Subject: Folding spray quadcopter for small farms

Hello,

We sell spraying equipment to growers with small, scattered plots where a tractor can't go. They want a battery-powered crop-spraying quadcopter that one person can carry to the field, unfold and fly. Please design one for us. We expect to sell 1,500 a year. It is a mid-priced product: cost matters, but it has to last for seasons.

It carries 6 litres of spray and must hover for 10 minutes with a full tank. It should empty the tank in 5 minutes or less through standard 110-degree flat-fan tips, and hold its height over the crop by itself. Our growers' chargers take 12-cell lithium packs, 44.4 V nominal, so it must run on those.

Growers take off from farm tracks 1.8 m wide. For transport it must fold, without tools, into a space 750 mm long, 750 mm wide and 550 mm high in a pickup. With its battery but no liquid it may weigh 13 kg at most.

Tank and battery must come out by hand for filling and charging. The tank must not run out when it is lifted off, and must stand on the ground by itself.

Expect dust, showers, drifting spray, solvents in the chemicals, 0 to 40 °C, gusts, and landings on rough ground where one side touches first. Nozzles get knocked by crops and stones.

We do final assembly ourselves. Around us are the usual trade suppliers: machine shops, foundries, forges, sheet-metal and tube shops, plastics and rubber moulders, extruders, printing bureaus, spring makers and circuit-board houses. None of them works in carbon fibre.

Regards,
Product manager, field sprayers

**Design reasoning**

**What the brief comes down to**

I budget 12.0 kg with battery and empty tank, and 0.5 kg for leads and hoses, so 18.5 kg at take-off. That is 181 N, or 45 N a rotor in hover. For gusts I want twice the weight in total thrust. One rotor alone may reach 117 N, and the arms are sized for that. For rough landings, the whole weight comes down on one skid.

**Decisions**

1. **Propellers that fit the track and the battery.** Induced power falls as diameter grows. I take 23-inch folding propellers, 584 mm across, and estimate 2,250 W in hover. A 10 Ah pack would bring the take-off mass down to 17.9 kg and the power to 2,140 W, but 80% of its 444 Wh gives 0.8 × 444 / 2,140 = 0.166 h, just under 10 minutes. So the pack holds 12 Ah, or 533 Wh, which gives 0.8 × 533 / 2,250 = 0.19 h, or 11.4 minutes. It stands 277 mm tall, a fifth more than a 10 Ah one, as its cage has no room to widen. With 18-inch propellers the power rises to about 2,900 W and the time drops to 9 minutes. With 26-inch ones (660 mm) the front and rear tips would meet, since the rotors stand 660 mm apart fore and aft. The rotors stand at ±485 mm across, so the tips span 2 × (485 + 292) = 1,554 mm.

2. **Liquid in the middle.** The nose holds the avionics, the middle the tank, the tail the battery. The liquid's centre lies about 20 mm ahead of the rotors' centre, so emptying the tank shifts trim by 59 N × 0.02 m = 1.2 N m. With tank and battery swapped it would be 59 × 0.136 = 8 N m, which the rotors would have to correct through every flight.

3. **A frame around a hole.** The tank drops through the body, so no deck runs the full length. Two extruded box rails, 34 × 50 mm with 1.3 mm walls, bridge the bay and join four 2 mm decks. Two rotors at full thrust bend the body by 2 × 117 × 0.33 = 77 N m, or 39 N m a rail; at a section modulus of about 5,100 mm³ that is 8 MPa. An open channel would carry this too, but the boxes also shelter the leads past the tank. The decks are phenolic laminate, which insulates.

4. **Folding sideways.** The rotor stands 308 mm beyond the hinge, at a height of 283 mm. Folded down, it would end 25 mm below ground; folded up, at 591 mm, over the height limit. So the arms swing level along the body, front ones first and rear ones outside them. The front hinge pins lean by 8°, which lifts a folded front motor by about 40 mm, clear of the rear hinge. The rear pins lean by 2°. Holes in the tubes stand the motors upright again.

5. **A joint that locks by hand.** Two moulded hinge halves turn on an M5 bolt, and each carries half of a 44 mm thread. A ribbed sleeve screws over both until its cone wedges them together. A clasp would pull at one point; the sleeve grips all round. At full thrust the joint carries 117 × 0.308 = 36 N m. Whether the nylon bears that, warm and after creep, has still to be worked out. An O-ring keeps the sleeve from shaking loose, and two squeezed rubber washers hold a folded arm where it is put.

6. **Arm tubes.** With no carbon work available, I use 6061-T6 tube, 30 × 1.5 mm. The weakest section is in the root tube, at the hinge rivets nearest the body: 117 × 0.362 = 42 N m on 780 mm³ is 54 MPa, or about 160 MPa at the hole edges, against a yield of 276 MPa. Fatigue at those edges isn't calculated yet.

7. **Direct drive.** Each rotor needs about 1.1 N m in hover (some 475 W of shaft power at 4,100 rpm) and 2.9 N m at 117 N. The outrunner gives 1.3 N m rated and 3.2 N m peak, so there is no reducer. Two 10 × 22 × 6 ball bearings carry the shaft. A motor draws 2,500 / 44.4 = 56 A at most, from an 80 A controller. A 30 g blade with its centre of mass near 120 mm pulls outwards with about 1.7 kN at 6,500 rpm; an 8 mm steel bush takes this at 34 MPa.

8. **One plug for all the current.** Hover takes 51 A. Power rises with thrust to the power 1.5, so twice the weight needs 143 A. An XT90 carries 90 A. I take an AS150U: 70 A continuous and 150 A for seconds. The flight controller holds the total to 135 A, which lifts 1.9 times the weight. A shorted lead could start a fire, so the pack has a 150 A fuse inside its case. That carries the 135 A, while a short draws more than the pack's rated 25 × 12 = 300 A, twice what the fuse is rated for.

9. **A tank that shuts itself.** A sprung ball closes the tank's spigot; a pin in the body's socket lifts it 3 mm when the tank is seated. A tap would rely on the grower remembering it. Four feet reach 6 mm below the drain cap, so the tank stands on level ground. Spring catches are meant to hold it in flight; their grip needs a pull test.

10. **Spray under the rotors.** Four size 01 tips give about 0.4 L/min each at 3 bar, so 6 litres last 3.8 minutes. The pump reaches 3.5 bar, or 5 L/min against no pressure. The tips hang 42 mm above the ground, on rods in silicone roots that give way when struck.

11. **Skids.** These are bent tubes, 17.5 × 1.2 mm. With the weight on one skid, a leg sees 91 N × 0.101 m = 9.2 N m at its mount, or 39 MPa. That leaves a factor of more than four for the shock, but only about two if one end takes it all. The moulded mounts' strength is yet to be calculated.

**Leads and hoses**

- The main leads run twisted together through the left rail, so that their fields largely cancel at the compass.
- Each arm holds its leads and a 6 mm hose in two and a half loose turns, as slack for the fold.
- The hoses' push-in joints lie below the lower deck, so that a leak drips away from the distribution board.

**How the pieces are made at 1,500 sets a year**

- Rails, bulkheads, arm saddles and caps: sawn 6063 extrusions. Each keeps one section, and only holes are added.
- Shells, hinges, sleeves and skid mounts: moulded PA6-GF30 with draft. The sleeve's thread is turned, which saves an unscrewing core.
- Covers: moulded PC-ABS.
- Motor housings and heat sinks: die-cast A380, 6,000 of each, with 2.5 mm walls.
- Tank: blown HDPE, 2 mm, with draft from the parting plane on every facet of its body but the flat floor.
- Decks: routed. Hub plates: milled. Battery cage and radar bracket: laser-cut and bent 5052.
- Flat seals and pads: die-cut. Rings, grommets and nozzle roots: pressed rubber or silicone.
- Bought: motors, controllers, blades, pump, flowmeter, height radar, avionics, nozzles, fittings, battery.

**Assembly and service**

1. Screw rails, bulkheads, saddles and posts to the lower decks in a jig.
2. Fit pump, radar, regulator, distribution board, shells and skids.
3. Push each finished arm in, then put on its cap with the clamp, limit and pin screws; fit power units and nozzles.
4. Fit the rear upper deck and the main leads, then the front upper deck with the tank socket.
5. Add plumbing, battery cage, avionics, covers and propellers, then tank and battery.

Each cover comes off with four screws. The tank valve unscrews from outside with a 19 mm spanner.

**Check against the brief**

- 6 litres: to be tested by filling.
- 10 minutes' hover: 11.4 calculated at 18.5 kg; to be tested.
- Tank empty in 5 minutes: 3.8 calculated, if the pump gives 1.6 L/min at 3 bar; to be tested with hose losses.
- Flat-fan tips, 44.4 V packs: met.
- Holding height: radar fitted; to be tested.
- 1.8 m track: met, 1,554 mm.
- Folded size: met, about 610 × 645 × 475 mm of the 750 × 750 × 550 mm allowed, without tools.
- Carried by one person: not shown. The body has no handle, and the tank's would pull the tank out, so a carrying grip must be added.
- 13 kg: 12.5 kg budgeted, with about 0.5 kg of leads and hoses; to be weighed, as the tank's leg comes on top.
- Tank and battery out by hand: both have handles and need no tools, but the pack's pull is open (see below). Tank standing alone: met on level ground, but missed on a slope: when full it tips forward at about 8°. A sprung leg, which the bay keeps folded and which swings out ahead of the stem as the tank lifts clear, must steady it, or an open tank could spill chemicals over the grower. Its reach has to be worked out, and so has a hollow in the stem to take it, as the bay leaves less than 1 mm there. Shutting without a run-out: to be tested.
- Gusts: 1.9 times the weight in thrust at 135 A, a little short of the twice I want, which takes 143 A and so a higher current limit, if the 150 A fuse proves to bear it; to be tested.
- Dust, showers, drifting spray, solvents, 0 to 40 °C, knocked nozzles, rough landings: to be tested.
- Lasting for seasons: not shown; fatigue and wear of arms and hinges are to be worked out and tested.
- Cost: not costed.

Weak spots, all still open:

- An unlocked arm hangs on the hinge lugs alone. A hand's 50 N on the motor gives an estimated 77 MPa there, so this needs a load test, and thicker lugs if they crack.
- The tank's sprung leg is still missing from the model below, and it can't be released without it.
- A blown main fuse drops the aircraft, so it must blow only on a short. That it holds 135 A in a hot pack, and clears before a shorted arm lead burns, is to be tested. If not, the pack needs another fuse, or each arm its own. The battery plug is the only isolator.
- The pack may need up to 80 N to lift where the welded cage comes out tight; a closer welding jig or thinner guides must lower that.
- The tank socket's O-ring loses some squeeze as the deck gives; how much is to be calculated, and the deck stiffened if it leaks.

design.py (build123d, millimetres) builds the pieces and their assembly, and ends with product, the parts list, where each made piece names the folder of its shop programs. Its other words: bodies: what moves as one, the first standing still; joins: how the copies of a body hold; joints: a tree, each at 0 in the pose drawn; stops: copies that meet at the end of a range; followers: pushed along until they touch; springs: their two ends; cables: drawn only; order: each copy with the way it comes from, and how far; show: about six seconds of the product at work; bends: pressed aside as the other moves; limbs: a latch, tab or flap that bends as part of its piece; carries: the load of its use; yearly: how many are made in a year; spec: the ratings, loads, sizes and flows of such a product; drives: what moves each axis; tools: tool points with their payload; balances: it walks, flies, swims or balances. Part 1 of 4:

FILE: design.py
"""Six-litre folding spray quadcopter: avionics in the nose (-x), tank in the middle, battery in the tail."""

import functools
import math

from build123d import *


# Rotors and arms
ROTOR_X, ROTOR_Y = 330, 485
ARM_Z, ARM_ANGLE, ARM_LENGTH = 283, 23.5, 398  # the angle is from y, the length from shell to rotor
TUBE_D, TUBE_WALL = 30, 1.5
ROOT_TUBE = (-44, 78)  # from and to, along the arm from the shell
ARM_TUBE = (96, 352)
ROOT_PIN_AT, POD_PIN_X, POD_PIN_Z, PIN_HOLE = -29, -80, -20, 3.1  # screws that enter the tubes, to clock them and keep them in
CORNERS = {"front left": (-1, -1), "rear left": (1, -1), "front right": (-1, 1), "rear right": (1, 1)}

# Folding joint
HINGE_AT, PIVOT_Y, PIVOT_D = 90, 27, 5
FOLD, REAR_FOLD = 128, 105.4  # front arms reach the hinge's stop; rear arms close until they meet them, 640 wide in all
ROLL = {-1: 8, 1: 2}  # the pins lean, set by the tubes' pin holes, so that a folding front arm clears the rear hinge
SOCKET_D, SOCKET_LENGTH, BARREL_D, BARREL_LENGTH = 38, 66, 36, 62
LUG_GAP, LUG_T, LUG_R, KNUCKLE_R = 34, 4.4, 7.5, 6.4
LUG_ROOT = (9, 13)  # from and to, off the arm's axis: here the lugs grow out of the socket, along their whole length
FRICTION_WASHER, FRICTION_GAP = (12.6, 1), 0.8  # outside and thickness, and the gap it is squeezed in
THREAD_D, THREAD_PITCH, THREAD_DEPTH, THREAD_SPAN, THREAD_PLAY, THREAD_FLANK = 44, 5, 1.8, (10, 32), 0.15, 15  # a stub trapezoidal thread
SLEEVE_RELIEF, SLEEVE_GROOVE, SLEEVE_RING = (28.1, 33.4), (19.1, 52, 54.65), (35, 2)  # from, to; root radius, from, to; its O-ring
SLEEVE_D, SLEEVE_END, SLEEVE_TURNS, SLEEVE_FLUTES = 52, 60, 10, 20
RIVET_X, RIVET_D, RIVET_HOLE, PIVOT_CORED = (-54, -24), 3.2, 3.3, 4.7
ARM_RIVET_X, ARM_RIVET_HEAD = 46, 5.6  # countersunk, under the sleeve
RING_D, RING_HOLE = 52, 38

# Frame
RAIL_Y, RAIL_Z, RAIL_LENGTH, RAIL_WALL, RAIL_BEAD = (75, 109), (258, 308), 200, 1.3, (9, 5)
DECK_T, BAY = 2, 61  # the tank bay runs from -BAY to BAY
BELLY, DECK_TOP = RAIL_Z[0] - DECK_T, RAIL_Z[1] + DECK_T
RAIL_SCREW_X, RAIL_SCREW_Y = (70, 92), (80, 104)
BULKHEAD_X, BULKHEAD_SCREW_Y, BULKHEAD_LENGTH, BULKHEAD_TAP = 64, (-45, 0, 45), 149, 7
GUIDE_X, RAIL_GROMMET = 55.6, (2.4, 5, 2)  # the bulkheads' faces that guide the tank; the grommets' wall, neck and flange
SADDLE_SPAN, SADDLE_HALF, SADDLE_POST, SADDLE_FLOOR = (-50, -8), 31, 7.5, 6
SADDLE_SCREWS = [(s, t) for s in (-14, -44) for t in (-27, 27)]
CLAMP_SCREWS = [(s, t) for s in (-20, -38) for t in (-20, 20)]
MOUNT_SCREWS = [(-45, -18), (-45, 18), (-20, 18)]
CLAMP_GAP, CAP_EAR, CAP_ARCH, CAP_CROWN, LIMIT_AT = 0.4, 5, 3, 20, ROOT_TUBE[0] - 1.5
LUG_POSTS = {-1: [(-209, 82), (-257, 32)], 1: [(200, 72), (240, 42)]}  # standoffs that also hold the shells
CAGE_POSTS, TAIL_POST = [(84, 44), (188, 44)], (208, 0)

# Shells and covers
SHELL_Z, SHELL_WALL, SHELL_LEDGE, SHELL_X, SHELL_Y, SEAM_Z = 253.5, 2.5, 4.5, 66, 112, 309
WAIST_X, SOCKET_FACE = 108, (-30, 29)
NOSE_PLAN, NOSE_LEAN, BEAK_Z, BEAK_LEAN = [(268, 40)], (9, 18), 322, 43
CHEEK_PANEL, PANEL_DEPTH = [(-264, 291), (-244, 289), (-241, 282), (-238, 250), (-265, 250)], 0.5
TAIL_PLAN = [(204, 84), (240, 57), (254, 41)]
NOSE_SEAM = [(-143, SEAM_Z), (-227, 333), (-297, 339), (-352, 359)]
COVER_WALL, NOSE_BRIM, TAIL_BRIM, COVER_CLEAR_Z = 2, 7.5, 10, 314
NOSE_SCREWS = [(-225, 89), (-288, 23)]
NOSE_BOSS_Z, NOSE_BOSS_CORED, TAIL_WELL_Z = (335, 341), (33, 18), 315
COVER_SLEEVES, SLEEVE_FLANGE = {3: (5, 6.8), 4: (6.4, 8.4)}, 0.8  # body and flange for each screw
NOTCH_X, COVER_SEAL = -102, (5, 217, 6)  # the front cover's rear edge, and the foam strip under it
BATTERY_SLOT = (39, 236)  # half width and rear end of the rear cover's opening

# Power unit; heights are from the arm's axis, lengths from the rotor's axis
MOTOR_D, MOTOR_Z, BELL_TOP, MOTOR_PCD = 69, 12, 38, 34
HOUSING_WALL, CLAMP_FROM, CLAMP_R, LAMP_X, LAMP_HALF = 2.5, -92, 18, 52, 20
SINK_Z, FIN_Z, FIN_PITCH, LAMP_FLOOR = -7.5, -15, 5.5, -13
POD_SCREWS = [(x, y) for x in (-85, -52) for y in (-21, 21)]
HOOD_SCREWS, HOOD_BOSS, HOOD_TAP = [(37.5, -13), (37.5, 13)], 6.4, 6.2
POD_EAR, POD_GASKET_T, POD_GASKET_Z, POD_GASKET_FROM = (5, 8), 2.5, 1.6, -47.5  # the gasket lies in a recess of the upper casting
HOSE_HOLE_X, HOSE_HOLE, HOSE_BOSS_Z = -60, 11, -19
LAMP_WEEP = 5  # drains the lamp's well of the water that comes in under the motor
LENS_W, LENS_H, LENS_FLANGE, LAMP_BOARD = 28, 10, 2, (31, 9.4, 1.0)
HUB_Z, HUB_T, HUB_GAP, HUB_TOP_T, HUB_W = 40, 6, 8, 4, 22
HUB_SCREWS = [(x, y) for x in (-9, 9) for y in (-9, 9)]
BLADE_AT, BLADE_ROOT, BLADE_WASHER, PROP_PHASE = 21, 18, 0.5, 4.5
BLADE_BUSH, BLADE_SPRING = 8, 0.8  # the bush's diameter, and the gap for the wave washer, which stands 1.6 high when free
BLADE_T = HUB_GAP - 2 * BLADE_WASHER - BLADE_SPRING
# station, leading edge, chord, pitch angle, thickness
BLADE_ROWS = [(16, 8, 16, 0, 6), (32, 11, 26, 9, 5.5), (50, 15, 43, 16, 5), (72, 19, 56, 18, 4.8), (98, 19, 54, 16, 4.3), (140, 16, 45, 12, 3.5),
              (200, 12, 34, 10, 2.6), (250, 8, 24, 8, 1.9), (265, 6, 19, 7, 1.4), (271, 1, 9, 7, 0.8)]

# Nozzle
NOZZLE_X, NOZZLE_PAD_Z, NOZZLE_SCREW_Y, GASKET_T, ROOT_FLANGE = -8, -16, 14, 3, (38, 21, 6)
NOZZLE_SLEEVE = (4.5, 8)  # the screws clamp through sleeves, which limit the silicone's squeeze
ROOT_Z, WASHER_T = NOZZLE_PAD_Z - GASKET_T + 0.5, 0.5
NOZZLE_CLAMP_Z = NOZZLE_PAD_Z - NOZZLE_SLEEVE[1]
ROOT_LENGTH, ROD_D, ROD_WALL, ROD_Z, ROD_HOLE_Z, ROD_HOLE = 52, 14, 1, (-179, -47), -88, 9
NOZZLE_CAP_Z = -213

# Skids
SKID_D, SKID_WALL, SKID_Y, SKID_Z, SKID_LEAN = 17.462, 1.2, 203, 18, 27
SKID_STRAIGHT, SKID_R, SKID_BEND, SKID_SHORT = 468, 50, 123, 12  # the legs end SKID_SHORT before the belly
FOAM_D, FOAM_BORE, FOAM_FROM, FOAM_LENGTH = 36, 17, 55, 174
MOUNT_D, MOUNT_LENGTH, MOUNT_FLANGE, MOUNT_EAR = 24, 54, 4.5, (15, 47, 4)  # ear: off the axis, along it, each cheek
MOUNT_SEAT, MOUNT_SLIT = 17.5, 3

# Tank
TANK_WALL, TANK_R, TANK_Z, STEM_Z, STEM_X, STEM_Y = 2, 5, 313, 136, 55, 73
NECK_AT, NECK_TILT, NECK_D, NECK_THREAD, NECK_BEAD, NECK_TOP = (-107, 0, 420), 14, 81, 90, 21, 34
FILLER_D, FILLER_H, FILLER_RIBS, FILLER_HOLE = 99, 21, 12, 80
DRAIN_THREAD, DRAIN_Z, DRAIN_HOLE, DRAIN_D, DRAIN_H = 36, 106, 24, 43, 19
CAP_WALL, SEAL_T, SEAL_SQUEEZE = 2.5, 2, 0.4
CAP_PITCH, CAP_TURNS, CAP_THREAD_FROM, CAP_THREAD_AT = 5, 1.5, -11.2, 30  # from the neck's mouth; degrees from the parting line to its start
CAP_THREADS = {NECK_THREAD: (1.8, 0.3), DRAIN_THREAD: (1.6, 0.2)}  # depth and radial play
CAP_RELIEF, VENT_STEM, VENT_SKIRT, VENT_HOLES = 4, 3.6, 16, (2, 5)  # the holes' diameter and place
HANDLE_PATH, HANDLE_SECTION, HANDLE_BLEND = [(-51, 416), (-35, 465.5), (59, 459), (59, 384)], (19, 26, 7), 1.5
FOOT_AT, FOOT_SIZE, FOOT_H = (26, 44), 25, 40
SPIGOT_X, SPIGOT_D, SPIGOT_NOSE, SPIGOT_SEAT, SPIGOT_TOP = -82, 16, -27, -22, 13  # heights from TANK_Z
BALL_D, SEAT_D, VALVE_LIFT, VALVE_SPRING = 8, 6.5, 3, (0.5, 7, 13, 44)  # wire, outside, coils, free length
BALL_Z = SPIGOT_SEAT + math.sqrt(BALL_D ** 2 - SEAT_D ** 2) / 2 + VALVE_LIFT
SPRING_Z, SPRING_SEAT, SPIGOT_PITCH = BALL_Z + 2.65, SPIGOT_TOP + 6, 1.5
SPIGOT_HOLE, SOCKET_HOLES, SOCKET_RING = 21, (11, 25.2), (25, 2)  # in the tank; in the lower and upper deck; the O-ring under the upper one
SOCKET_SCREW_Y, SOCKET_EAR = 19, (7, 6)  # the socket's ears under the upper deck: width and height
PAD_SIZE, PAD_Y = (116, 24, 6.4), 90
CATCH_T, CATCH_W, CATCH_PATH, CATCH_RIVETS = 0.46, 18, [(0, 263), (0, 275), (-8.4, 294), (-3.5, 304)], [(-4.5, 268), (4.5, 268)]
CATCH_R = 2
GROOVE_Y, WEDGE_Z, WEDGE_H = 66, 286.8, 1.5  # the stem's groove, and the wedge in it

# Battery bay
CAGE_X, CAGE_SIZE, CAGE_Z, CAGE_T, CAGE_FLANGE = 136, (132.8, 74.8), 153, 1.21, 13
CAGE_WINDOW = (24, 62, 5, 16.5, 196)  # width, height, corner, off the middle, height of its centre
BATTERY_SIZE, BATTERY_PAD, BATTERY_BAND = (126, 68, 277), 3, (185, 199)
BATTERY_Z = CAGE_Z + CAGE_T + BATTERY_PAD
BATTERY_GUIDE, GUIDE_Z, GUIDE_AT = (70, 8, 2), 268, (53, 27)  # soft sponge strips opposite the pack's corner rails, which take up the cage's scatter
LATCH_W, LATCH_T, LATCH_FOOT, LATCH_TOP, LATCH_SWING = 32, 3, 4, 384, 3  # on the far side of the pack
LATCH_SCREWS = [(CAGE_X + x, CAGE_POSTS[0][1]) for x in (-5.5, 5.5)]
INLET_X, INLET_SIZE, INLET_PITCH, INLET_SCREW_Y = 222, (26, 12.5), 12, 18  # the battery's socket: an AS150U, a size above the XT90, for the peak current
SERVICE_SLOT = (14, 28)  # in the lower deck, under the socket

# Pump, radar and electrics
PUMP_Z, PUMP_X, PUMP_FEET = 226, (-234, -197, -114), [(x, y) for x in (-190, -130) for y in (-27, 27)]
BRACKET_X, BRACKET_W, BRACKET_T, BRACKET_HALF, BRACKET_Z, BRACKET_FLANGE = -156, 28, 1.52, 37, 179, 19
PUMP_FOOT_T, PRESS_NUT = 4, (4.2, 5.6, 1.5)  # hole, outside, height: pump and bracket unscrew from below
BRACKET_SCREWS = [(BRACKET_X + x, y) for x in (-7, 7) for y in (-48, 48)]
RADAR_SCREW_Y = 26
SPLITTER_AT, SPLITTER_PITCH, FEED_Z, FEED_TILT = (-84, 48), 13.2, 215, 45
FEED_POST, FEED_POST_H, HOSE_GROMMET, WEEP_HOLE = (SPLITTER_AT[0], 67.5), 35, 9, (-72, 26)
BOARD_X, BOARD_SIZE, BOARD_T, BOARD_Z = -141, (76, 70), 2, RAIL_Z[0] + 12
BOARD_HOLES = [(x, y) for x in (-33, 33) for y in (-30, 30)]
BOARD_SOCKETS = {"front left": (-4, -20), "rear left": (18, -20), "front right": (-4, 20), "rear right": (18, 20)}
BOARD_PADS, BOARD_LEAD_HOLE, XT60_PITCH = {"regulator": (-22, 24), "module": (31, 0)}, 4.5, 7.2
TERMINAL_X, TERMINAL, LUG = (-29.5, -15.5), (10, 6, 6.6), (2, 24)  # plus and minus; diameter, height, hole; a ring lug's thickness and reach
REGULATOR_X, REGULATOR_SCREW_Y = -222, 28
CONTROLLER_X, COMPASS_X, MODULE_AT = -186, -241, (-128, 52)
LEAD_HOLE, DECK_WINDOW = (-192, 46, 14), (-133, 42, 62)  # x, y, diameter; x, length, width
M3_CLEAR, M4_CLEAR = 3.4, 4.5

UP, DOWN = (0, 0, 1), (0, 0, -1)
FLIP = Rot(180, 0, 0)


def tan(degrees):
    return math.tan(math.radians(degrees))


def both_sides(points):
    """Each (x, y, ...) and its twin across the centre line."""
    return [(x, side * y, *rest) for x, y, *rest in points for side in (-1, 1)]


# Frames: x runs out along an arm
ROOTS, HINGES, PODS = {}, {}, {}
for corner, (end, side) in CORNERS.items():
    PODS[corner] = Pos(end * ROTOR_X, side * ROTOR_Y, ARM_Z) * Rot(0, 0, side * (90 - end * ARM_ANGLE))
    ROOTS[corner] = PODS[corner] * Pos(-ARM_LENGTH, 0, 0)
    HINGES[corner] = ROOTS[corner] * Pos(HINGE_AT, 0, 0) * Rot(ROLL[end] if end == side else 180 - ROLL[end], 0, 0)
NECK = Pos(NECK_AT) * Rot(0, -NECK_TILT, 0)
FILLER_MOUTH, DRAIN_MOUTH = NECK * Pos(0, 0, NECK_TOP), Pos(0, 0, DRAIN_Z) * FLIP


def at(frame, x, y=0, z=0):
    return (frame * Pos(x, y, z)).position


def way(frame, x, y, z):
    return at(frame, x, y, z) - frame.position


def round_the_arms(spots, end, handed=False):
    """Plan positions of (along, across) spots on both arm roots of one end; handed: across counts towards the tank."""
    return [tuple(at(ROOTS[c], s, t * (e * side if handed else 1)))[:2] for c, (e, side) in CORNERS.items() if e == end for s, t in spots]


# Modelling helpers
def outline(points, plane=Plane.XY, radius=0):
    """A polygon on a plane, facing along its normal."""
    area = sum(a[0] * b[1] - b[0] * a[1] for a, b in zip(points, [*points[1:], points[0]]))
    with BuildSketch(plane) as shape:
        Polygon(*(points if area > 0 else points[::-1]), align=None)
        if radius:
            fillet(shape.vertices(), radius)
    return shape.sketch


def turn(profile, plane=Plane.XZ, mode=Mode.ADD, arc=360):
    """Revolves (radius, height) points about the plane's upright axis."""
    revolve(outline(profile, plane), Axis(plane.origin, plane.y_dir), arc, mode=mode)


def peg(start, along, d, length, end_d=None, mode=Mode.ADD):
    plane = Plane(Vector(start), z_dir=Vector(along))
    add(Solid.make_cone(d / 2, end_d / 2, length, plane) if end_d else Solid.make_cylinder(d / 2, length, plane), mode=mode)


def bore(start, along, d, depth, end_d=None):
    peg(start, along, d, depth, end_d, Mode.SUBTRACT)


def tapped(start, along, d, depth):
    """A blind thread, with the drill's run-out under it."""
    bore(start, along, d, depth)
    bore(start, along, {3: 2.5, 4: 3.3}[d], depth + 1.5)


def brick(x, y, z, mode=Mode.ADD):
    add(Solid.make_box(x[1] - x[0], y[1] - y[0], z[1] - z[0], Plane((x[0], y[0], z[0]))), mode=mode)


def slab(length, width, radius, z, centre=(0, 0), taper=0, mode=Mode.ADD):
    """A rounded rectangle from z[0] to z[1], drafted towards z[1]."""
    lean = abs(z[1] - z[0]) * tan(taper)
    with BuildSketch(Plane((*centre, z[0])), Plane((*centre, z[1]))) as ends:
        RectangleRounded(length, width, radius)
    first, last = sorted(ends.sketch.faces(), key=lambda face: abs(face.center().Z - z[0]))
    if taper:
        add(Solid.make_loft([first.outer_wire(), last.outer_wire().offset_2d(-lean)], ruled=True), mode=mode)
    else:
        extrude(first, abs(z[1] - z[0]), dir=(0, 0, z[1] - z[0]), mode=mode)


def helical(frame, radii, width, pitch, start, turns, mode=Mode.ADD):
    """A right-handed trapezoidal ridge or groove about the frame's z; radii: its wide side, its middle, where width is taken, and its narrow side."""
    wide, middle, narrow = radii
    flank = [(r, width / 2 + way * abs(r - middle) * tan(THREAD_FLANK)) for r, way in ((wide, 1), (narrow, -1))]
    section = outline([*flank, *((r, -z) for r, z in reversed(flank))], Plane.XZ)
    half_turn = Solid.sweep(section.face(), Edge.make_helix(pitch, pitch / 2, middle), is_frenet=True)
    for k in range(round(2 * turns)):
        add(frame * Pos(0, 0, start + k * pitch / 2) * Rot(0, 0, 180 * k) * half_turn, mode=mode)


def inside_thread(d, depth, play, pitch, start, relief):
    """The groove of an inside thread, which runs out in a relief; start: where it lies at +x, before the mouth."""
    root = d / 2 + play
    turn(rectangle((root - depth - 1, root + 0.1), relief), mode=Mode.SUBTRACT)
    with BuildPart(mode=Mode.PRIVATE) as groove:
        helical(Pos(), (root - depth - 0.5, (d - depth) / 2, root), pitch / 2 + play, pitch, start, math.ceil(2 * (relief[1] - start) / pitch) / 2)
        split(bisect_by=Plane.XY.offset(relief[0] + 1), keep=Keep.BOTTOM)
    add(groove.part, mode=Mode.SUBTRACT)


def strip(path, thickness, radius, plane):
    """The section of bent sheet along its centre line, with the inside radius given."""
    with BuildSketch(plane) as section:
        with BuildLine():
            FilletPolyline(*path, radius=radius + thickness / 2)
        trace(line_width=thickness)
    return section.sketch


def faceted(facets, inside, inset=0.0):
    """A convex body, symmetric in y if inside lies at y = 0: each facet passes through three corners and is moved in by inset."""
    body = Solid.make_box(900, 900, 900, Plane(Vector(inside) - Vector(450, 450, 450)))
    for corners in facets:
        for side in (1, -1) if inside[1] == 0 else (1,):
            a, b, c = (Vector(x, side * y, z) for x, y, z in corners)
            normal = (b - a).cross(c - a).normalized()
            normal *= math.copysign(1, normal.dot(a - Vector(inside)))
            if side == 1 or abs(normal.Y) > 1e-9:
                body = body.split(Plane(a - normal * inset, z_dir=normal), Keep.BOTTOM)
    return body


def moved_out(plan, shifts):
    """The corners of a polygon whose sides are moved outwards, each by its own amount."""
    sides = list(zip(plan, [*plan[1:], plan[0]]))
    hand = math.copysign(1, sum(a[0] * b[1] - b[0] * a[1] for a, b in sides))
    lines = []
    for (a, b), shift in zip(sides, shifts):
        nx, ny = hand * (b[1] - a[1]) / math.dist(a, b), hand * (a[0] - b[0]) / math.dist(a, b)
        lines.append((nx, ny, nx * a[0] + ny * a[1] + shift))
    return [((c * q - r * b) / (a * q - p * b), (a * r - p * c) / (a * q - p * b)) for (a, b, c), (p, q, r) in zip([lines[-1], *lines], lines)]


def stacked(levels, plane=Plane.XY):
    """A solid with flat sides through (height, polygon) levels."""
    rings = [[plane.from_local_coords((x, y, z)) for x, y in ring] for z, ring in levels]
    loops = [rings[0], rings[-1]] + [[a[k - 1], a[k], b[k], b[k - 1]] for a, b in zip(rings, rings[1:]) for k in range(len(a))]
    return Solid(Shell([Face(Wire.make_polygon(loop)) for loop in loops])).fix().clean()


def drafted(plan, heights, draft, plane=Plane.XY, widest=None):
    """A polygon drawn through heights, its sides leaning in from the widest one (the first, if none is named)."""
    widest = heights[0] if widest is None else widest
    return stacked([(z, moved_out(plan, [-abs(z - widest) * tan(draft)] * len(plan))) for z in heights], plane)


def mirrored_plan(half):
    return [*half, *((x, -y) for x, y in reversed(half))]


def rectangle(x, y):
    return [(x[0], y[0]), (x[1], y[0]), (x[1], y[1]), (x[0], y[1])]


X_OUT = Rot(0, 90, 0)  # turns a piece's z out along the arm
ALONG_X = Plane((0, 0, 0), x_dir=(0, 1, 0), z_dir=(0, 0, -1))  # for turning about x: radius along y


# Shells and covers
def body_plan(end, start=SHELL_X):
    """Half the outline of the nose (end -1) or the tail (end 1) at the belly, from the tank bay outwards."""
    socket = [tuple(at(ROOTS["rear right"], 0, -t))[:2] for t in SOCKET_FACE]
    return [(end * x, y) for x, y in [(start, SHELL_Y), (WAIST_X, SHELL_Y), *socket, *(NOSE_PLAN if end < 0 else TAIL_PLAN)]]


def shell_ring(end, z, inset=0.0, start=SHELL_X):
    """The shell's outline at a height: its sides have a degree of draft, and the nose flares."""
    half = body_plan(end, start)
    leans = [1, 1, 1, *NOSE_LEAN] if end < 0 else [1] * len(half)
    shifts = [(z - SHELL_Z) * tan(lean) - inset / math.cos(math.radians(lean)) for lean in leans]
    if end < 0 and z > BEAK_Z:
        shifts[-1] += (z - BEAK_Z) * (tan(BEAK_LEAN) - tan(leans[-1]))
    return moved_out(mirrored_plan(half), [*shifts, *shifts[-2::-1], (z - SEAM_Z) * tan(0.6)])


def under_seam(end, rise=0.0):
    """All that lies below the seam between shell and cover."""
    seam = [(400, SEAM_Z), *NOSE_SEAM, (-400, NOSE_SEAM[-1][1])] if end < 0 else [(400, SEAM_Z), (-400, SEAM_Z)]
    profile = [(x, z + rise) for x, z in seam] + [(-400, 150), (400, 150)]
    return stacked([(-250, profile), (250, profile)], Plane.XZ)


def shell_body(end, inset=0.0, bottom=SHELL_Z, start=SHELL_X):
    return stacked([(z, shell_ring(end, z, inset, start)) for z in ((bottom, BEAK_Z, 349) if end < 0 else (bottom, SEAM_Z + 5))])


def shell_lugs(end):
    return both_sides([(end * RAIL_SCREW_X[0], RAIL_SCREW_Y[1]), *LUG_POSTS[end]])


def shell_features(end):
    """A faceted wall with a ledge and lugs under the lower deck, and a hole for each arm."""
    add(shell_body(end) & under_seam(end))
    add(shell_body(end, SHELL_WALL, BELLY, SHELL_X - 20), mode=Mode.SUBTRACT)
    with BuildSketch(Plane.XY.offset(SHELL_Z)) as opening:
        add(outline(shell_ring(end, SHELL_Z, SHELL_LEDGE, SHELL_X - 20)))
        for k, (x, y) in enumerate(shell_lugs(end)):
            outwards = (90 if k < 2 else 90 - end * 45) * math.copysign(1, y)
            with Locations(Pos(x, y) * Rot(0, 0, outwards) * Pos(9, 0)):
                SlotCenterToCenter(18, 8 if k > 1 else 7, mode=Mode.SUBTRACT)
    extrude(opening.sketch, SHELL_WALL, dir=UP, mode=Mode.SUBTRACT)
    for x, y in shell_lugs(end):
        bore((x, y, SHELL_Z), UP, M3_CLEAR, SHELL_WALL)
    for corner in (c for c in CORNERS if CORNERS[c][0] == end):
        flare = 2 * tan(ARM_ANGLE + 2)  # for a slide that draws out sideways
        bore(at(ROOTS[corner], -3), way(ROOTS[corner], 1, 0, 0), RING_HOLE - 0.8 * flare, 5, RING_HOLE + 4.2 * flare)


NOSE_SPOTS = list(zip(both_sides(NOSE_SCREWS), sorted(2 * NOSE_BOSS_Z)))
NOSE_CORES = [(Vector(*spot, top), NOSE_BOSS_CORED[k // 2]) for k, (spot, top) in enumerate(NOSE_SPOTS)]


def make_nose_shell():
    with BuildPart() as shell:
        shell_features(-1)
        add(stacked([(y, CHEEK_PANEL) for y in (-SHELL_Y, SHELL_Y)], Plane.XZ) - shell_body(-1, PANEL_DEPTH, SHELL_Z - 5), mode=Mode.SUBTRACT)
        for ((x, y), top), (_, cored), outwards in zip(NOSE_SPOTS, NOSE_CORES, (-124, 124, -160, 160)):
            with BuildPart(mode=Mode.PRIVATE) as boss:
                peg((x, y, top), DOWN, 7.4, top - BELLY - 8, 8.8)
                add(drafted(rectangle((0, 14), (-2.4, 2.4)), (BELLY + 8, top - 4), 0.5, Plane(Pos(x, y) * Rot(0, 0, outwards))))
            add(boss.part & shell_body(-1, 1) & (under_seam(-1, -0.5) + Solid.make_cylinder(4.6, 100, Plane((x, y, BELLY)))))
            bore((x, y, top), DOWN, 4, 7)  # for a heat-set insert
            bore((x, y, top - 7), DOWN, 3.6, cored - 7, 3)
    return shell.part


TAIL_LAMP = Plane((TAIL_PLAN[-1][0] - SHELL_WALL + (ARM_Z - SHELL_Z) * tan(1), 0, ARM_Z), x_dir=(0, 1, 0), z_dir=(1, 0, -tan(1)))


def tail_window():
    return outline(rectangle((-LENS_W / 2 - 0.1, LENS_W / 2 + 0.1), (-LENS_H / 2 - 0.1, LENS_H / 2 + 0.1)), TAIL_LAMP)


def make_tail_shell():
    with BuildPart() as shell:
        shell_features(1)
        extrude(tail_window(), 4, dir=(1, 0, 0), both=True, mode=Mode.SUBTRACT)
    return shell.part


NOSE_ROOF = [[(-317, 0, 353), (-162, 0, 402), (-157, 52, 396)],  # ridge
             [(-297, 29, 349), (-157, 52, 396), (-227, 93, 341)],  # shoulder
             [(-227, 93, 341), (-146, 80, 380), (-103, 107, 316)],  # cheek
             [(-103, 0, 316), (-103, 50, 316), (-162, 0, 402)]]  # against the tank
TAIL_FRONT = [(67, 0, 309), (67, 50, 309), (75, 0, 378)]
TAIL_HIP = [[(68, 109, 319), (205, 94, 319), (69, 99, 334)], [(217, 46, 359), (201, 84, 342), (70, 82, 342)], [(207, 86, 320), (239, 54, 320), (217, 46, 359)],
            [(240, 0, 325), (240, 40, 325), (219, 0, 360)], [(70, 0, 360), (200, 0, 360), (70, 40, 360)]]
TAIL_HUMP = [[(70, 83, 343), (184, 76, 346), (75, 45, 378)], [(75, 0, 378), (199, 0, 362), (75, 40, 378)], [(184, 76, 346), (199, 46, 361), (215, 46, 345)],
             [(205, 0, 340), (205, 20, 340), (201, 0, 362)], [(70, 86, 320), (184, 79, 320), (70, 84, 343)]]
TAIL_STEP = [[(222, 65, 319), (252, 38, 319), (222, 58, 331)], [(253, 0, 319), (253, 20, 319), (251, 0, 329)], [(222, 0, 332), (252, 0, 328), (222, 20, 332)],
             [(210, 0, 319), (210, 20, 319), (211, 0, 330)]]


def cover_body(end, inset=0.0, past=0.0):
    """A cover as one solid: a faceted roof on a brim. With inset, the room under it; past: how far it runs below the seam."""
    half = len(body_plan(end))
    heights = [SEAM_Z, SEAM_Z, SEAM_Z, 333, 346] if end < 0 else [SEAM_Z] * half
    rim = mirrored_plan([shell_ring(end, z, start=SHELL_X - (4 if end > 0 else 10 * bool(inset)))[k] for k, z in enumerate(heights)])
    plan = moved_out(rim, [0.4 - inset] * len(rim))
    brim = under_seam(end, (NOSE_BRIM if end < 0 else TAIL_BRIM) - inset)
    if end < 0:
        roof = brim + faceted(NOSE_ROOF, (-200, 0, 345), inset)
    else:
        roof = brim + [faceted(TAIL_HIP, (150, 0, 330), inset), faceted(TAIL_HUMP, (150, 0, 350), inset), faceted(TAIL_STEP, (235, 0, 322), inset)]
        roof &= faceted([TAIL_FRONT], (150, 0, 330), inset)
    return (roof & drafted(plan, (SEAM_Z - 8, 410), 1)) - under_seam(end, -past)


def nose_notch():
    """Where the tank's shoulder comes down between the front cover's tails."""
    return drafted(rectangle((NOTCH_X, -50), (-103, 103)), (330, SEAM_Z - 5), 2)


def make_front_cover():
    with BuildPart() as cover:
        add(cover_body(-1))
        add(cover_body(-1, COVER_WALL, 3), mode=Mode.SUBTRACT)
        add(nose_notch(), mode=Mode.SUBTRACT)
        for (x, y), seat in NOSE_SPOTS:
            add(Solid.make_cone(4.4, 4.8, 20, Plane((x, y, seat))) & cover_body(-1, COVER_WALL / 2))
            bore((x, y, seat + 3), UP, 6.2, 25, 7)
            bore((x, y, seat), UP, M3_CLEAR, 3)
    return cover.part


TAIL_SCREWS = {3: both_sides([(RAIL_SCREW_X[1], RAIL_SCREW_Y[1])]), 4: round_the_arms(SADDLE_SCREWS[:1], 1, handed=True)}


def battery_slot():
    half, rear = BATTERY_SLOT
    return drafted(mirrored_plan([(50, half), (rear - 8, half), (rear, half - 8)]), (SEAM_Z - 5, 390), -1)


def deck_clearance():
    """The rear cover's front wall stops above the deck's screw heads."""
    return drafted(rectangle((50, 76), (-110.3, 110.3)), (SEAM_Z - 5, COVER_CLEAR_Z), 2)


def make_rear_cover():
    with BuildPart() as cover:
        add(cover_body(1))
        add([cover_body(1, COVER_WALL, 3), battery_slot(), deck_clearance()], mode=Mode.SUBTRACT)
        for d, spots in TAIL_SCREWS.items():
            body, head = (size + 0.4 for size in COVER_SLEEVES[d])
            for x, y in spots:
                add(Solid.make_cone(head / 2 + 1.4, head / 2 + 1.9, 30, Plane((x, y, DECK_TOP))) & cover_body(1, COVER_WALL / 2))
                bore((x, y, TAIL_WELL_Z - SLEEVE_FLANGE), UP, head, 30, head + 1)
                bore((x, y, DECK_TOP), UP, body - 0.2, TAIL_WELL_Z - DECK_TOP)
    return cover.part


def make_cover_seal():
    """Keeps spills and rain from running under the front cover"""
    with BuildPart() as seal:
        slab(*COVER_SEAL[:2], 1, (0, COVER_SEAL[2]))
    return seal.part


# Tank: every facet leans away from the parting plane y = 0
TANK_TOP = [[(-99, 0, TANK_Z), (60, 0, TANK_Z), (0, 90, TANK_Z + 1.5)],  # underside
            [(-98, 0, TANK_Z), (-159, 0, 402), (-96, 70, TANK_Z)], [(-97, 72, 315), (-142, 72, 380), (-84, 104, 325)],  # front, and its bevel
            [(-159, 0, 402), (-153, 0, 411), (-150, 50, 409)], [(-153, 0, 411), (-66, 0, 430), (-64, 50, 428)],  # brow and neck face
            [(-66, 0, 430), (-27, 0, 433), (-27, 50, 431)], [(-27, 0, 433), (50, 0, 417), (49, 50, 415)],  # top
            [(50, 0, 417), (70, 0, 391), (69, 50, 391)], [(70, 0, 391), (69, 0, 348), (68, 50, 348)], [(69, 0, 348), (64, 0, TANK_Z), (63, 50, TANK_Z)],  # back
            [(-90, 92, 315), (50, 92, 315), (0, 104, 326)], [(0, 104, 326), (50, 104, 326), (0, 104, 400)],  # side
            [(-148, 54, 404), (-64, 54, 428), (-122, 104, 388)], [(-27, 56, 432), (50, 56, 417), (-27, 104, 412)],  # shoulders
            [(67, 86, 345), (68, 86, 392), (54, 104, 345)]]
TANK_STEM = [[(STEM_X, 0, 300), (STEM_X - 2, 0, STEM_Z), (STEM_X - 1, 55, 300)], [(-STEM_X, 0, 300), (2 - STEM_X, 0, STEM_Z), (1 - STEM_X, 55, 300)],
             [(0, STEM_Y, 300), (9, STEM_Y, 300), (0, STEM_Y - 1, STEM_Z)], [(0, 0, STEM_Z), (9, 0, STEM_Z), (0, 9, STEM_Z)], [(0, 0, 340), (9, 0, 340), (0, 9, 340)],
             *([(e * 41, STEM_Y, 300), (e * 54, 60, 300), (e * 39, STEM_Y - 1, STEM_Z)] for e in (-1, 1))]
COLLAR_PLAN = [(STEM_X, 0), (STEM_X - 1, 60), (41, STEM_Y), (-41, STEM_Y), (1 - STEM_X, 60), (-STEM_X, 0), (1 - STEM_X, -60), (STEM_X - 1, -60)]  # the stem flares into the underside
COLLAR_FROM, COLLAR_TO = ([(*corner, TANK_Z - 2.5 + out) for corner in moved_out(COLLAR_PLAN, [out] * 8)] for out in (0, 7))
TANK_COLLAR = [[(0, 0, 340), (9, 0, 340), (0, 9, 340)], *([COLLAR_TO[k], COLLAR_TO[k + 1], third] for k in range(5) for third in (COLLAR_FROM[k], (*COLLAR_TO[k][:2], 340)))]
# hollows in each side: a point inside, and the facets round it
TANK_HOLLOWS = [((0, 110, 370), [[(0, 96, 340), (9, 96, 340), (0, 96, 400)], [(-78, 104, 332), (68, 104, 343), (-72, 96, 341)],
                                 [(-78, 104, 332), (-103, 104, 386), (-70, 96, 341)], [(-103, 104, 386), (-28, 104, 414), (-88, 96, 379)]]),  # panel
                ((20, 90, 430), [[(-20, 34, 428), (50, 34, 413), (-20, 96, 402)], [(-24, 104, 405), (-27, 56, 432), (-19, 56, 420)],
                                 [(0, 34, 426), (50, 34, 415), (0, 26, 434)]]),  # rear shoulder
                ((0, 80, 200), [[(0, GROOVE_Y, 140), (9, GROOVE_Y, 140), (0, GROOVE_Y, 300)], [(0, GROOVE_Y, 305), (9, GROOVE_Y, 305), (0, STEM_Y, 309)],
                                *([(e * 14, GROOVE_Y, 140), (e * 14, GROOVE_Y, 300), (e * 20, STEM_Y, 140)] for e in (-1, 1))])]  # groove for the catch


@functools.cache
def tank_body(inset=0.0):
    """The tank as one solid, or with inset the liquid's room."""
    neck = NECK_D / 2 - inset
    bead, drain = (d / 2 - depth - inset for d, (depth, _) in CAP_THREADS.items())
    mitre = inset * tan(22.5)
    with BuildPart() as tank:
        for facets, inside in ((TANK_TOP, (-20, 0, 370)), (TANK_COLLAR, (0, 0, 325)), (TANK_STEM, (0, 0, 200))):
            add(faceted(facets, inside, TANK_R).offset_3d([], TANK_R - inset, kind=Kind.ARC))
        for inside, facets in TANK_HOLLOWS:
            hollow = faceted(facets, inside, 1).offset_3d([], 1 + inset, kind=Kind.ARC)
            add([hollow, hollow.mirror(Plane.XZ)], mode=Mode.SUBTRACT)
        with BuildLine(Plane.XZ) as grip:
            FilletPolyline(*HANDLE_PATH, radius=16)
        with BuildSketch(Plane(grip.line @ 0, x_dir=(0, 1, 0), z_dir=grip.line % 0)):
            depth, width, radius = HANDLE_SECTION
            RectangleRounded(width - 2 * inset, depth - 2 * inset, radius - inset)
        sweep(path=grip.line)
        fillet(tank.edges(Select.NEW).sort_by_distance((-99, 99, 0)), HANDLE_BLEND + inset)
        turn([(0, -3 - inset), (neck + 6.5 + inset - mitre, -3 - inset), (neck, 3.5 - mitre), (neck, NECK_BEAD - 4 + mitre), (bead, NECK_BEAD + mitre), (bead, NECK_TOP - inset),
              (0, NECK_TOP - inset)], Plane(NECK * Plane.XZ.location))
        turn([(0, DRAIN_Z + inset), (drain - 0.5, DRAIN_Z + inset), (drain, DRAIN_Z + inset + 0.5), (drain, STEM_Z - 2 + mitre), (drain + 6, STEM_Z + 4 + mitre), (0, STEM_Z + 4 + mitre)])
        for mouth, (d, (depth, play)) in zip((FILLER_MOUTH, DRAIN_MOUTH), CAP_THREADS.items()):  # the blown wall follows a thread only a little
            root, rise = d / 2 - depth - inset, depth / 6 if inset else depth
            start = mouth * Pos(0, 0, CAP_PITCH * CAP_THREAD_AT / 360) * Rot(0, 0, CAP_THREAD_AT)
            helical(start, (root - 0.5, root + rise / 2, root + rise), CAP_PITCH / 2 - play - inset / 3, CAP_PITCH, CAP_THREAD_FROM, CAP_TURNS)
    return tank.part


def make_tank():
    with BuildPart() as tank:
        add(tank_body())
        add(tank_body(TANK_WALL), mode=Mode.SUBTRACT)
        bore(FILLER_MOUTH.position, way(NECK, *DOWN), FILLER_HOLE, TANK_WALL + 1)
        bore((0, 0, DRAIN_Z), UP, DRAIN_HOLE, TANK_WALL + 1)
        bore((SPIGOT_X, 0, TANK_Z - 1), UP, SPIGOT_HOLE, TANK_WALL + 2)
    return tank.part


def cap_seat(height):
    """How far a cap's rim comes down over the neck's mouth."""
    return height - CAP_WALL - SEAL_T + SEAL_SQUEEZE


def cap_thread(height, thread):
    """Its groove lies so that the upper flank of the cap's ridge bears under the neck's."""
    depth, play = CAP_THREADS[thread]
    seat = height - CAP_WALL - SEAL_T
    start = cap_seat(height) + CAP_THREAD_FROM + play - 0.05
    return thread, depth, play, CAP_PITCH, start % CAP_PITCH - 2 * CAP_PITCH, (seat - CAP_RELIEF, seat)


def cap_bore(thread):
    depth, play = CAP_THREADS[thread]
    return thread - 2 * depth + 2 * play


def screw_cap(outside, height, thread, ribs, rib_width, threaded):
    """A ribbed cap, crown up, with its rim on z = 0."""
    inside, skirt = cap_bore(thread) / 2, thread / 2 + CAP_THREADS[thread][1] + CAP_WALL - 0.5
    turn([(inside + 1.2, 0), (skirt + 0.4, 0), (skirt, height - 1.5), (skirt - 1.5, height), (0, height), (0, height - CAP_WALL), (inside, height - CAP_WALL), (inside + 0.16, 1)])
    with PolarLocations(0, ribs):
        add(drafted(rectangle((skirt - 1.2, outside / 2), (-rib_width / 2, rib_width / 2)), (0, height - 2), 1))
    if threaded:
        inside_thread(*cap_thread(height, thread))


def make_filler_cap(threaded=True):
    with BuildPart() as cap:
        screw_cap(FILLER_D, FILLER_H, NECK_THREAD, FILLER_RIBS, 11, threaded)
        with PolarLocations(0, 4):
            add(drafted(rectangle((10, 38), (-2.5, 2.5)), (FILLER_H, FILLER_H + 1.2), 20))
        bore((0, 0, FILLER_H), DOWN, VENT_STEM, CAP_WALL)  # for the vent valve
        with PolarLocations(VENT_HOLES[1], 4):
            bore((0, 0, FILLER_H), DOWN, VENT_HOLES[0], CAP_WALL)  # air comes in through these, under the valve's skirt
    return cap.part


def make_drain_cap(threaded=True):
    with BuildPart() as cap:
        screw_cap(DRAIN_D, DRAIN_H, DRAIN_THREAD, 12, 4, threaded)
    return cap.part


def wedge_section():
    return outline([(-5.5, 0), (5.5, 0), (5.5, 0.6), (2.5, WEDGE_H), (-2.5, WEDGE_H), (-5.5, 0.6)], Plane.YZ)


def make_catch_wedge():
    """A strip with a ramp each way, welded into the stem's groove"""
    with BuildPart() as wedge:
        extrude(wedge_section(), CATCH_W / 2, both=True)
    return wedge.part


def make_tank_foot():
    """A hollow corner post, welded under the stem so that the tank can stand."""
    plan = [(0, 0), (FOOT_SIZE, 0), (FOOT_SIZE, FOOT_SIZE - 11), (FOOT_SIZE - 11, FOOT_SIZE), (0, FOOT_SIZE)]
    with BuildPart() as foot:
        add(drafted(plan, (0, -FOOT_H), 1))
        add(drafted(moved_out(plan, [-2.7] * 5), (-FOOT_H, -2.5), 1), mode=Mode.SUBTRACT)
    return foot.part


# Frame
def deck_plan(end):
    ring = shell_ring(end, SHELL_Z, SHELL_WALL + 0.5)
    return [(end * BAY, ring[0][1]), *ring[1:-1], (end * BAY, ring[-1][1])]


def bulkhead_spots(end, upper):
    """The tank's outlet stands where the front bulkhead's middle screw would."""
    return [(end * BULKHEAD_X, y) for y in BULKHEAD_SCREW_Y if y or end > 0 or not upper]


HOSE_SPOTS = both_sides([(SPLITTER_AT[0], SPLITTER_AT[1] + k * SPLITTER_PITCH / 2) for k in (-1, 1)])
SOCKET_SPOTS = both_sides([(SPIGOT_X, SOCKET_SCREW_Y)])


def deck_holes(end, upper):
    """(x, y, diameter) of every round hole in a deck."""
    m3 = both_sides([(end * x, y) for x in RAIL_SCREW_X for y in RAIL_SCREW_Y] + LUG_POSTS[end]) + bulkhead_spots(end, upper)
    m3 += [*both_sides(CAGE_POSTS), TAIL_POST] if end > 0 else []
    m4 = round_the_arms(SADDLE_SCREWS, end)
    others = [(SPIGOT_X, 0, SOCKET_HOLES[upper])] if end < 0 else []
    if upper:
        m4 += round_the_arms([*CLAMP_SCREWS, (LIMIT_AT, 0), (ROOT_PIN_AT, 0)], end)  # for the key
        if end > 0:
            m3 += both_sides([(INLET_X, INLET_SCREW_Y)])
            others += [(x, y, PRESS_NUT[0]) for x, y in LATCH_SCREWS]
        else:
            m3 += SOCKET_SPOTS
    else:
        m3 += round_the_arms(MOUNT_SCREWS, end, handed=True)
        if end < 0:
            m3 += [(BOARD_X + x, y) for x, y in BOARD_HOLES] + both_sides([FEED_POST, WEEP_HOLE, (REGULATOR_X, REGULATOR_SCREW_Y)])
            others += [LEAD_HOLE, *((x, y, HOSE_GROMMET) for x, y in HOSE_SPOTS), *((x, y, PRESS_NUT[0]) for x, y in PUMP_FEET + BRACKET_SCREWS)]
    return [(x, y, M3_CLEAR) for x, y in m3] + [(x, y, M4_CLEAR) for x, y in m4] + others


def deck_windows(end, upper):
    """(x, length, width, corner radius) of the openings on a deck's centre line."""
    if end < 0:
        return [(*DECK_WINDOW, 6)] if upper else []
    inlet = (INLET_SIZE[1] + 1, INLET_SIZE[0] + 1.5, 2) if upper else (*SERVICE_SLOT, SERVICE_SLOT[0] / 2 - 1)
    return [(CAGE_X, CAGE_SIZE[0] + 1.4, CAGE_SIZE[1] + 3.6, 2), (INLET_X, *inlet)]


def deck(end, upper):
    with BuildPart() as plate:
        with BuildSketch():
            add(outline(deck_plan(end), radius=2))
            for x, length, width, radius in deck_windows(end, upper):
                with Locations((x, 0)):
                    RectangleRounded(length, width, radius, mode=Mode.SUBTRACT)
        extrude(amount=DECK_T)
        add([Solid.make_cylinder(d / 2, DECK_T, Plane((x, y, 0))) for x, y, d in deck_holes(end, upper)], mode=Mode.SUBTRACT)
    return plate.part


def make_front_lower_deck():
    return deck(-1, False)


def make_front_upper_deck():
    return deck(-1, True)


def make_rear_lower_deck():
    return deck(1, False)


def make_rear_upper_deck():
    return deck(1, True)


def rail_section():
    """A box with a bead in each corner for the deck screws."""
    (y0, y1), (z0, z1), (wide, high) = RAIL_Y, RAIL_Z, RAIL_BEAD
    with BuildSketch(Plane.YZ) as section:
        add(outline(rectangle(RAIL_Y, RAIL_Z), radius=1))
        with BuildSketch(mode=Mode.PRIVATE) as void:
            add(outline(rectangle((y0 + RAIL_WALL, y1 - RAIL_WALL), (z0 + high, z1 - high))))
            add(outline(rectangle((y0 + wide, y1 - wide), (z0 + RAIL_WALL, z1 - RAIL_WALL))))
            fillet(void.vertices(), 1)
        add(void.sketch, mode=Mode.SUBTRACT)
    return section.sketch


RAIL_TAPS = [((end * x, y, z), along) for end in (-1, 1) for x in RAIL_SCREW_X for y in RAIL_SCREW_Y for z, along in zip(RAIL_Z, (UP, DOWN))]


def make_side_rail():
    with BuildPart() as rail:
        extrude(rail_section(), RAIL_LENGTH / 2, both=True)
        for spot, along in RAIL_TAPS:
            bore(spot, along, 3, RAIL_BEAD[1])
        for x, z in CATCH_RIVETS:
            bore((x, RAIL_Y[0], z), (0, 1, 0), RIVET_HOLE, RAIL_WALL)
    return rail.part


RAIL_OPENING = (RAIL_Y[1] - RAIL_Y[0] - 2 * RAIL_WALL, RAIL_Z[1] - RAIL_Z[0] - 2 * RAIL_BEAD[1])


def make_rail_grommet():
    """Covers a rail's sawn end, where the leads and the hose bend round it"""
    wall, neck, flange = RAIL_GROMMET
    wide, high = RAIL_OPENING
    with BuildPart() as grommet:
        slab(wide + 0.5, high + 0.5, 1.2, (0, -neck), taper=1)
        slab(wide + 2 * RAIL_WALL, high + 2 * RAIL_WALL, 2, (0, flange), taper=2)
        slab(wide - 2 * wall + 0.6, high - 2 * wall + 0.6, 3, (flange, -neck), taper=1, mode=Mode.SUBTRACT)
    return grommet.part


def bulkhead_section():
    """Its web bows out into the bay, +x, and guides the tank's stem fore and aft."""
    face = BULKHEAD_X - GUIDE_X
    with BuildSketch(Plane.XZ) as section:
        add(outline([(2.2, 17), (face, 6), (face, -6), (2.2, -17), (0.5, -17), (face - 1.5, -5.6), (face - 1.5, 5.6), (0.5, 17)]))
        with Locations((0, -19.5), (0, 19.5)):
            Rectangle(6, 11)
        fillet(section.vertices(), 0.6)
    return section.sketch


BULKHEAD_TAPS = [((0, y, z), along) for y in BULKHEAD_SCREW_Y for z, along in ((-25, UP), (25, DOWN))]


def make_bulkhead():
    with BuildPart() as wall:
        extrude(bulkhead_section(), BULKHEAD_LENGTH / 2, both=True)
        for spot, along in BULKHEAD_TAPS:
            tapped(spot, along, 3, BULKHEAD_TAP)
    return wall.part


def saddle_section():
    """Two posts between the decks, a floor for the skid mount, and the tube's seat"""
    half, inner, seat = SADDLE_HALF, SADDLE_HALF - SADDLE_POST, TUBE_D / 2
    side = [(half, -25), (half, -11), (inner + 2.6, -8), (inner + 2.6, 8), (half, 11), (half, 25), (inner, 25), (inner, -CLAMP_GAP)]
    with BuildSketch(Plane.YZ) as section:
        add(outline([*side, *((-y, z) for y, z in reversed(side))], radius=0.5))
        Circle(seat, mode=Mode.SUBTRACT)
        with BuildSketch(mode=Mode.PRIVATE) as voids:
            add([outline(rectangle(y, (SADDLE_FLOOR - 25, -7))) for y in ((-inner, -7), (7, inner))])
            Circle(seat + 2.2, mode=Mode.SUBTRACT)
            fillet(voids.vertices(), 1)
        add(voids.sketch, mode=Mode.SUBTRACT)
    return section.sketch


SADDLE_TAPS = ([((s, t, z), along, 4, 10) for s, t in SADDLE_SCREWS for z, along in ((-25, UP), (25, DOWN))]
               + [((s, t, -CLAMP_GAP), DOWN, 3, 8) for s, t in CLAMP_SCREWS]
               + [((s, t, -25), UP, 3, SADDLE_FLOOR) for s, t in sorted(set(both_sides(MOUNT_SCREWS)))])


def make_arm_saddle():
    with BuildPart() as saddle:
        extrude(Pos(SADDLE_SPAN[0], 0, 0) * saddle_section(), SADDLE_SPAN[1] - SADDLE_SPAN[0], dir=(1, 0, 0))
        for spot, along, d, depth in SADDLE_TAPS:
            (tapped if d == 4 else bore)(spot, along, d, depth)
    return saddle.part


def cap_section():
    half = SADDLE_HALF - SADDLE_POST - 0.4
    with BuildSketch(Plane.YZ) as section:
        Circle(TUBE_D / 2 + CAP_ARCH)
        add([outline(rectangle((-half, half), (0, CLAMP_GAP + CAP_EAR))), outline(rectangle((-3.5, 3.5), (0, CAP_CROWN)))])
        add(outline(rectangle((-half, half), (-half, CLAMP_GAP))), mode=Mode.SUBTRACT)
        Circle(TUBE_D / 2, mode=Mode.SUBTRACT)
        fillet(section.vertices(), 0.5)
    return section.sketch

def make_arm_cap():
    with BuildPart() as cap:
        extrude(Pos(SADDLE_SPAN[0], 0, 0) * cap_section(), SADDLE_SPAN[1] - SADDLE_SPAN[0], dir=(1, 0, 0))
        for s, t in CLAMP_SCREWS:
            bore((s, t, 0), UP, M3_CLEAR, CAP_EAR + 1)
        for s in (LIMIT_AT, ROOT_PIN_AT):
            bore((s, 0, CAP_CROWN), DOWN, 3, 6)
    return cap.part


# Arms; the joint's pieces have their origin on the arm's axis beside the pivot
RIVET_WAYS = [UP, DOWN, (0, 1, 0)]


def tube_span(span):
    return [s - HINGE_AT for s in span]


def plumb_holes(end, s, d, sense):
    """(x, direction, diameter) of a hole that points straight up (sense 1) or down when the hinge leans as it should, and of its twin for the other side's arm."""
    return [(s - HINGE_AT, way(Rot(-roll, 0, 0), 0, 0, sense), d) for roll in (ROLL[end], 180 - ROLL[end])]


def root_tube_holes(end):
    return [(x, along, RIVET_HOLE) for x in RIVET_X for along in RIVET_WAYS] + plumb_holes(end, ROOT_PIN_AT, PIN_HOLE, 1)


def arm_tube_holes(end):
    """For the rivets, the pod's pin screw and the hose."""
    return ([(ARM_RIVET_X, along, RIVET_HOLE) for along in RIVET_WAYS]
            + plumb_holes(end, ARM_LENGTH + POD_PIN_X, PIN_HOLE, -1) + plumb_holes(end, ARM_LENGTH + HOSE_HOLE_X, HOSE_HOLE, -1))


def drilled_tube(span, holes):
    start, stop = tube_span(span)
    with BuildPart() as tube:
        peg((start, 0, 0), (1, 0, 0), TUBE_D, stop - start)
        bore((start, 0, 0), (1, 0, 0), TUBE_D - 2 * TUBE_WALL, stop - start)
        for x, along, d in holes:
            bore((x, 0, 0), along, d, TUBE_D)
    return tube.part


def make_root_tube():
    return drilled_tube(ROOT_TUBE, root_tube_holes(-1))


def make_rear_root_tube():
    return drilled_tube(ROOT_TUBE, root_tube_holes(1))


def make_arm_tube():
    return drilled_tube(ARM_TUBE, arm_tube_holes(-1))


def make_rear_arm_tube():
    return drilled_tube(ARM_TUBE, arm_tube_holes(1))


def make_root_ring():
    """Closes the shell round the root tube; its neck is stretched into the shell's hole."""
    rim, hole, tube = RING_D / 2, RING_HOLE / 2, TUBE_D / 2 - 0.2
    with BuildPart() as ring:
        turn([(tube, -4), (hole + 0.1, -4), (hole + 0.1, 0.6), (rim, 0.6), (rim, 4), (rim - 1.2, 5.5), (rim - 3.3, 5.5), (rim - 4.5, 3), (tube, 3)])
    return ring.part


def half_space(side):
    """The side of the joint that a half thread takes: 1 at the pivot, -1 at the tongue."""
    return drafted(rectangle(sorted((side * 0.1, side * 60)), (-60, 60)), (0, 80), 0.6, Plane.YZ)


GROOVE_FROM = THREAD_SPAN[0] + 0.8  # well ahead of the sleeve's ridge, which must never meet the groove's end
CONE = [(BARREL_D / 2 + 2.9, THREAD_SPAN[1]), (BARREL_D / 2 + 1.4, THREAD_SPAN[1] + 4)]  # on both halves: the sleeve wedges them together
CONE_FOOT = (BARREL_D / 2 - 0.7, THREAD_SPAN[1] + 12)
CREST = [(THREAD_D / 2 + 0.2, 0), (THREAD_D / 2 - 0.07, THREAD_SPAN[1] - 1.5)]
TONGUE_BORE = [(BARREL_D / 2 + 0.2, 0), (BARREL_D / 2 + 0.55, CONE[1][1])]


def radius_at(line, x):
    (r0, x0), (r1, x1) = line
    return r0 + (r1 - r0) * (x - x0) / (x1 - x0)


def hinge_groove():
    crest = THREAD_D / 2
    helical(X_OUT, (crest + 0.6, crest - THREAD_DEPTH / 2, crest - THREAD_DEPTH), THREAD_PITCH / 2 + THREAD_PLAY, THREAD_PITCH, GROOVE_FROM, 5, Mode.SUBTRACT)


def fold_stop():
    """The face that the knuckle meets when the arm is folded."""
    floor = Plane(Pos(0, PIVOT_Y) * Rot(0, 0, FOLD) * Pos(0, LUG_R - 0.5))
    return Plane(floor.origin, z_dir=floor.y_dir)


def knuckle_room():
    plan = rectangle((8, PIVOT_Y + LUG_R + 2), (-LUG_GAP / 2, LUG_GAP / 2))
    return drafted(plan, (12, -17), 0.6, Plane.YZ).split(fold_stop(), Keep.BOTTOM) + drafted(plan, (12, 0), 0.6, Plane.YZ)


def make_inner_hinge(drilled=True):
    """Socket for the root tube, two lugs for the pin, and a tongue that carries half of the sleeve's thread."""
    seat, socket, stop = TUBE_D / 2 + 0.03, SOCKET_D / 2, ROOT_TUBE[1] - HINGE_AT
    lug_top = LUG_GAP / 2 + LUG_T
    with BuildPart() as hinge:
        add(drafted(rectangle((0, PIVOT_Y + LUG_R + 1), (-lug_top, lug_top)), (-17, 0, LUG_R + 1), 0.6, Plane.YZ, widest=0))
        with BuildSketch() as lug:
            with Locations((0, PIVOT_Y)):
                Circle(LUG_R)
            add(outline([(0, PIVOT_Y + LUG_R), (-16, PIVOT_Y + 3), (-16.5, LUG_ROOT[0] + 0.3), (0, LUG_ROOT[0]), (0, 14), (LUG_R - 0.7, PIVOT_Y - 3)]))
        extrude(lug.sketch, lug_top + 1, both=True, mode=Mode.INTERSECT)
        add(knuckle_room(), mode=Mode.SUBTRACT)
        pocket = drafted(rectangle((LUG_ROOT[1], 50), (1.5, LUG_GAP / 2)), (-4, -20), -1, Plane.YZ).split(fold_stop().offset(3.5), Keep.TOP)
        add([pocket, pocket.mirror(Plane.XY)], mode=Mode.SUBTRACT)
        turn([(0, -SOCKET_LENGTH), (socket - 1, -SOCKET_LENGTH), (socket - 0.5, -SOCKET_LENGTH + 0.5), (socket, -12), (socket + 0.6, -6), (socket + 0.8, 0), (0, 0)], ALONG_X)
        with BuildPart(mode=Mode.PRIVATE) as tongue:
            turn([(socket - 1, -8), (CREST[0][0], -2), *CREST, *CONE, *TONGUE_BORE[::-1], (socket - 2, 0)], ALONG_X)
            add(half_space(-1) + drafted(rectangle((-60, -0.1), (-60, 60)), (0, -9), 0.6, Plane.YZ), mode=Mode.INTERSECT)
            hinge_groove()
        add(tongue.part)
        turn([(0, -SOCKET_LENGTH), (seat + 1, -SOCKET_LENGTH), (seat + 0.48, -SOCKET_LENGTH + 0.5), (seat, stop), (seat - 1.2, stop), (seat + 0.8, 0), (0, 0)], ALONG_X, Mode.SUBTRACT)
        if drilled:
            bore((0, PIVOT_Y, -30), UP, PIVOT_D + 0.03, 60)
            for x in RIVET_X:
                for along in RIVET_WAYS:
                    bore((x, 0, 0), along, RIVET_HOLE, socket + 1)
    return hinge.part


KNUCKLE_CORES = [at(Rot(angle, 0, 0), 0, BARREL_D / 2) for angle in range(-80, 81, 16)]  # they even out the wall
BARREL = [(BARREL_D / 2, 0), (BARREL_D / 2 - 0.62, BARREL_LENGTH - 0.5)]
KNUCKLE_HALF, ARM_RIVET_SEAT = LUG_GAP / 2 - FRICTION_GAP, radius_at(BARREL, ARM_RIVET_X)
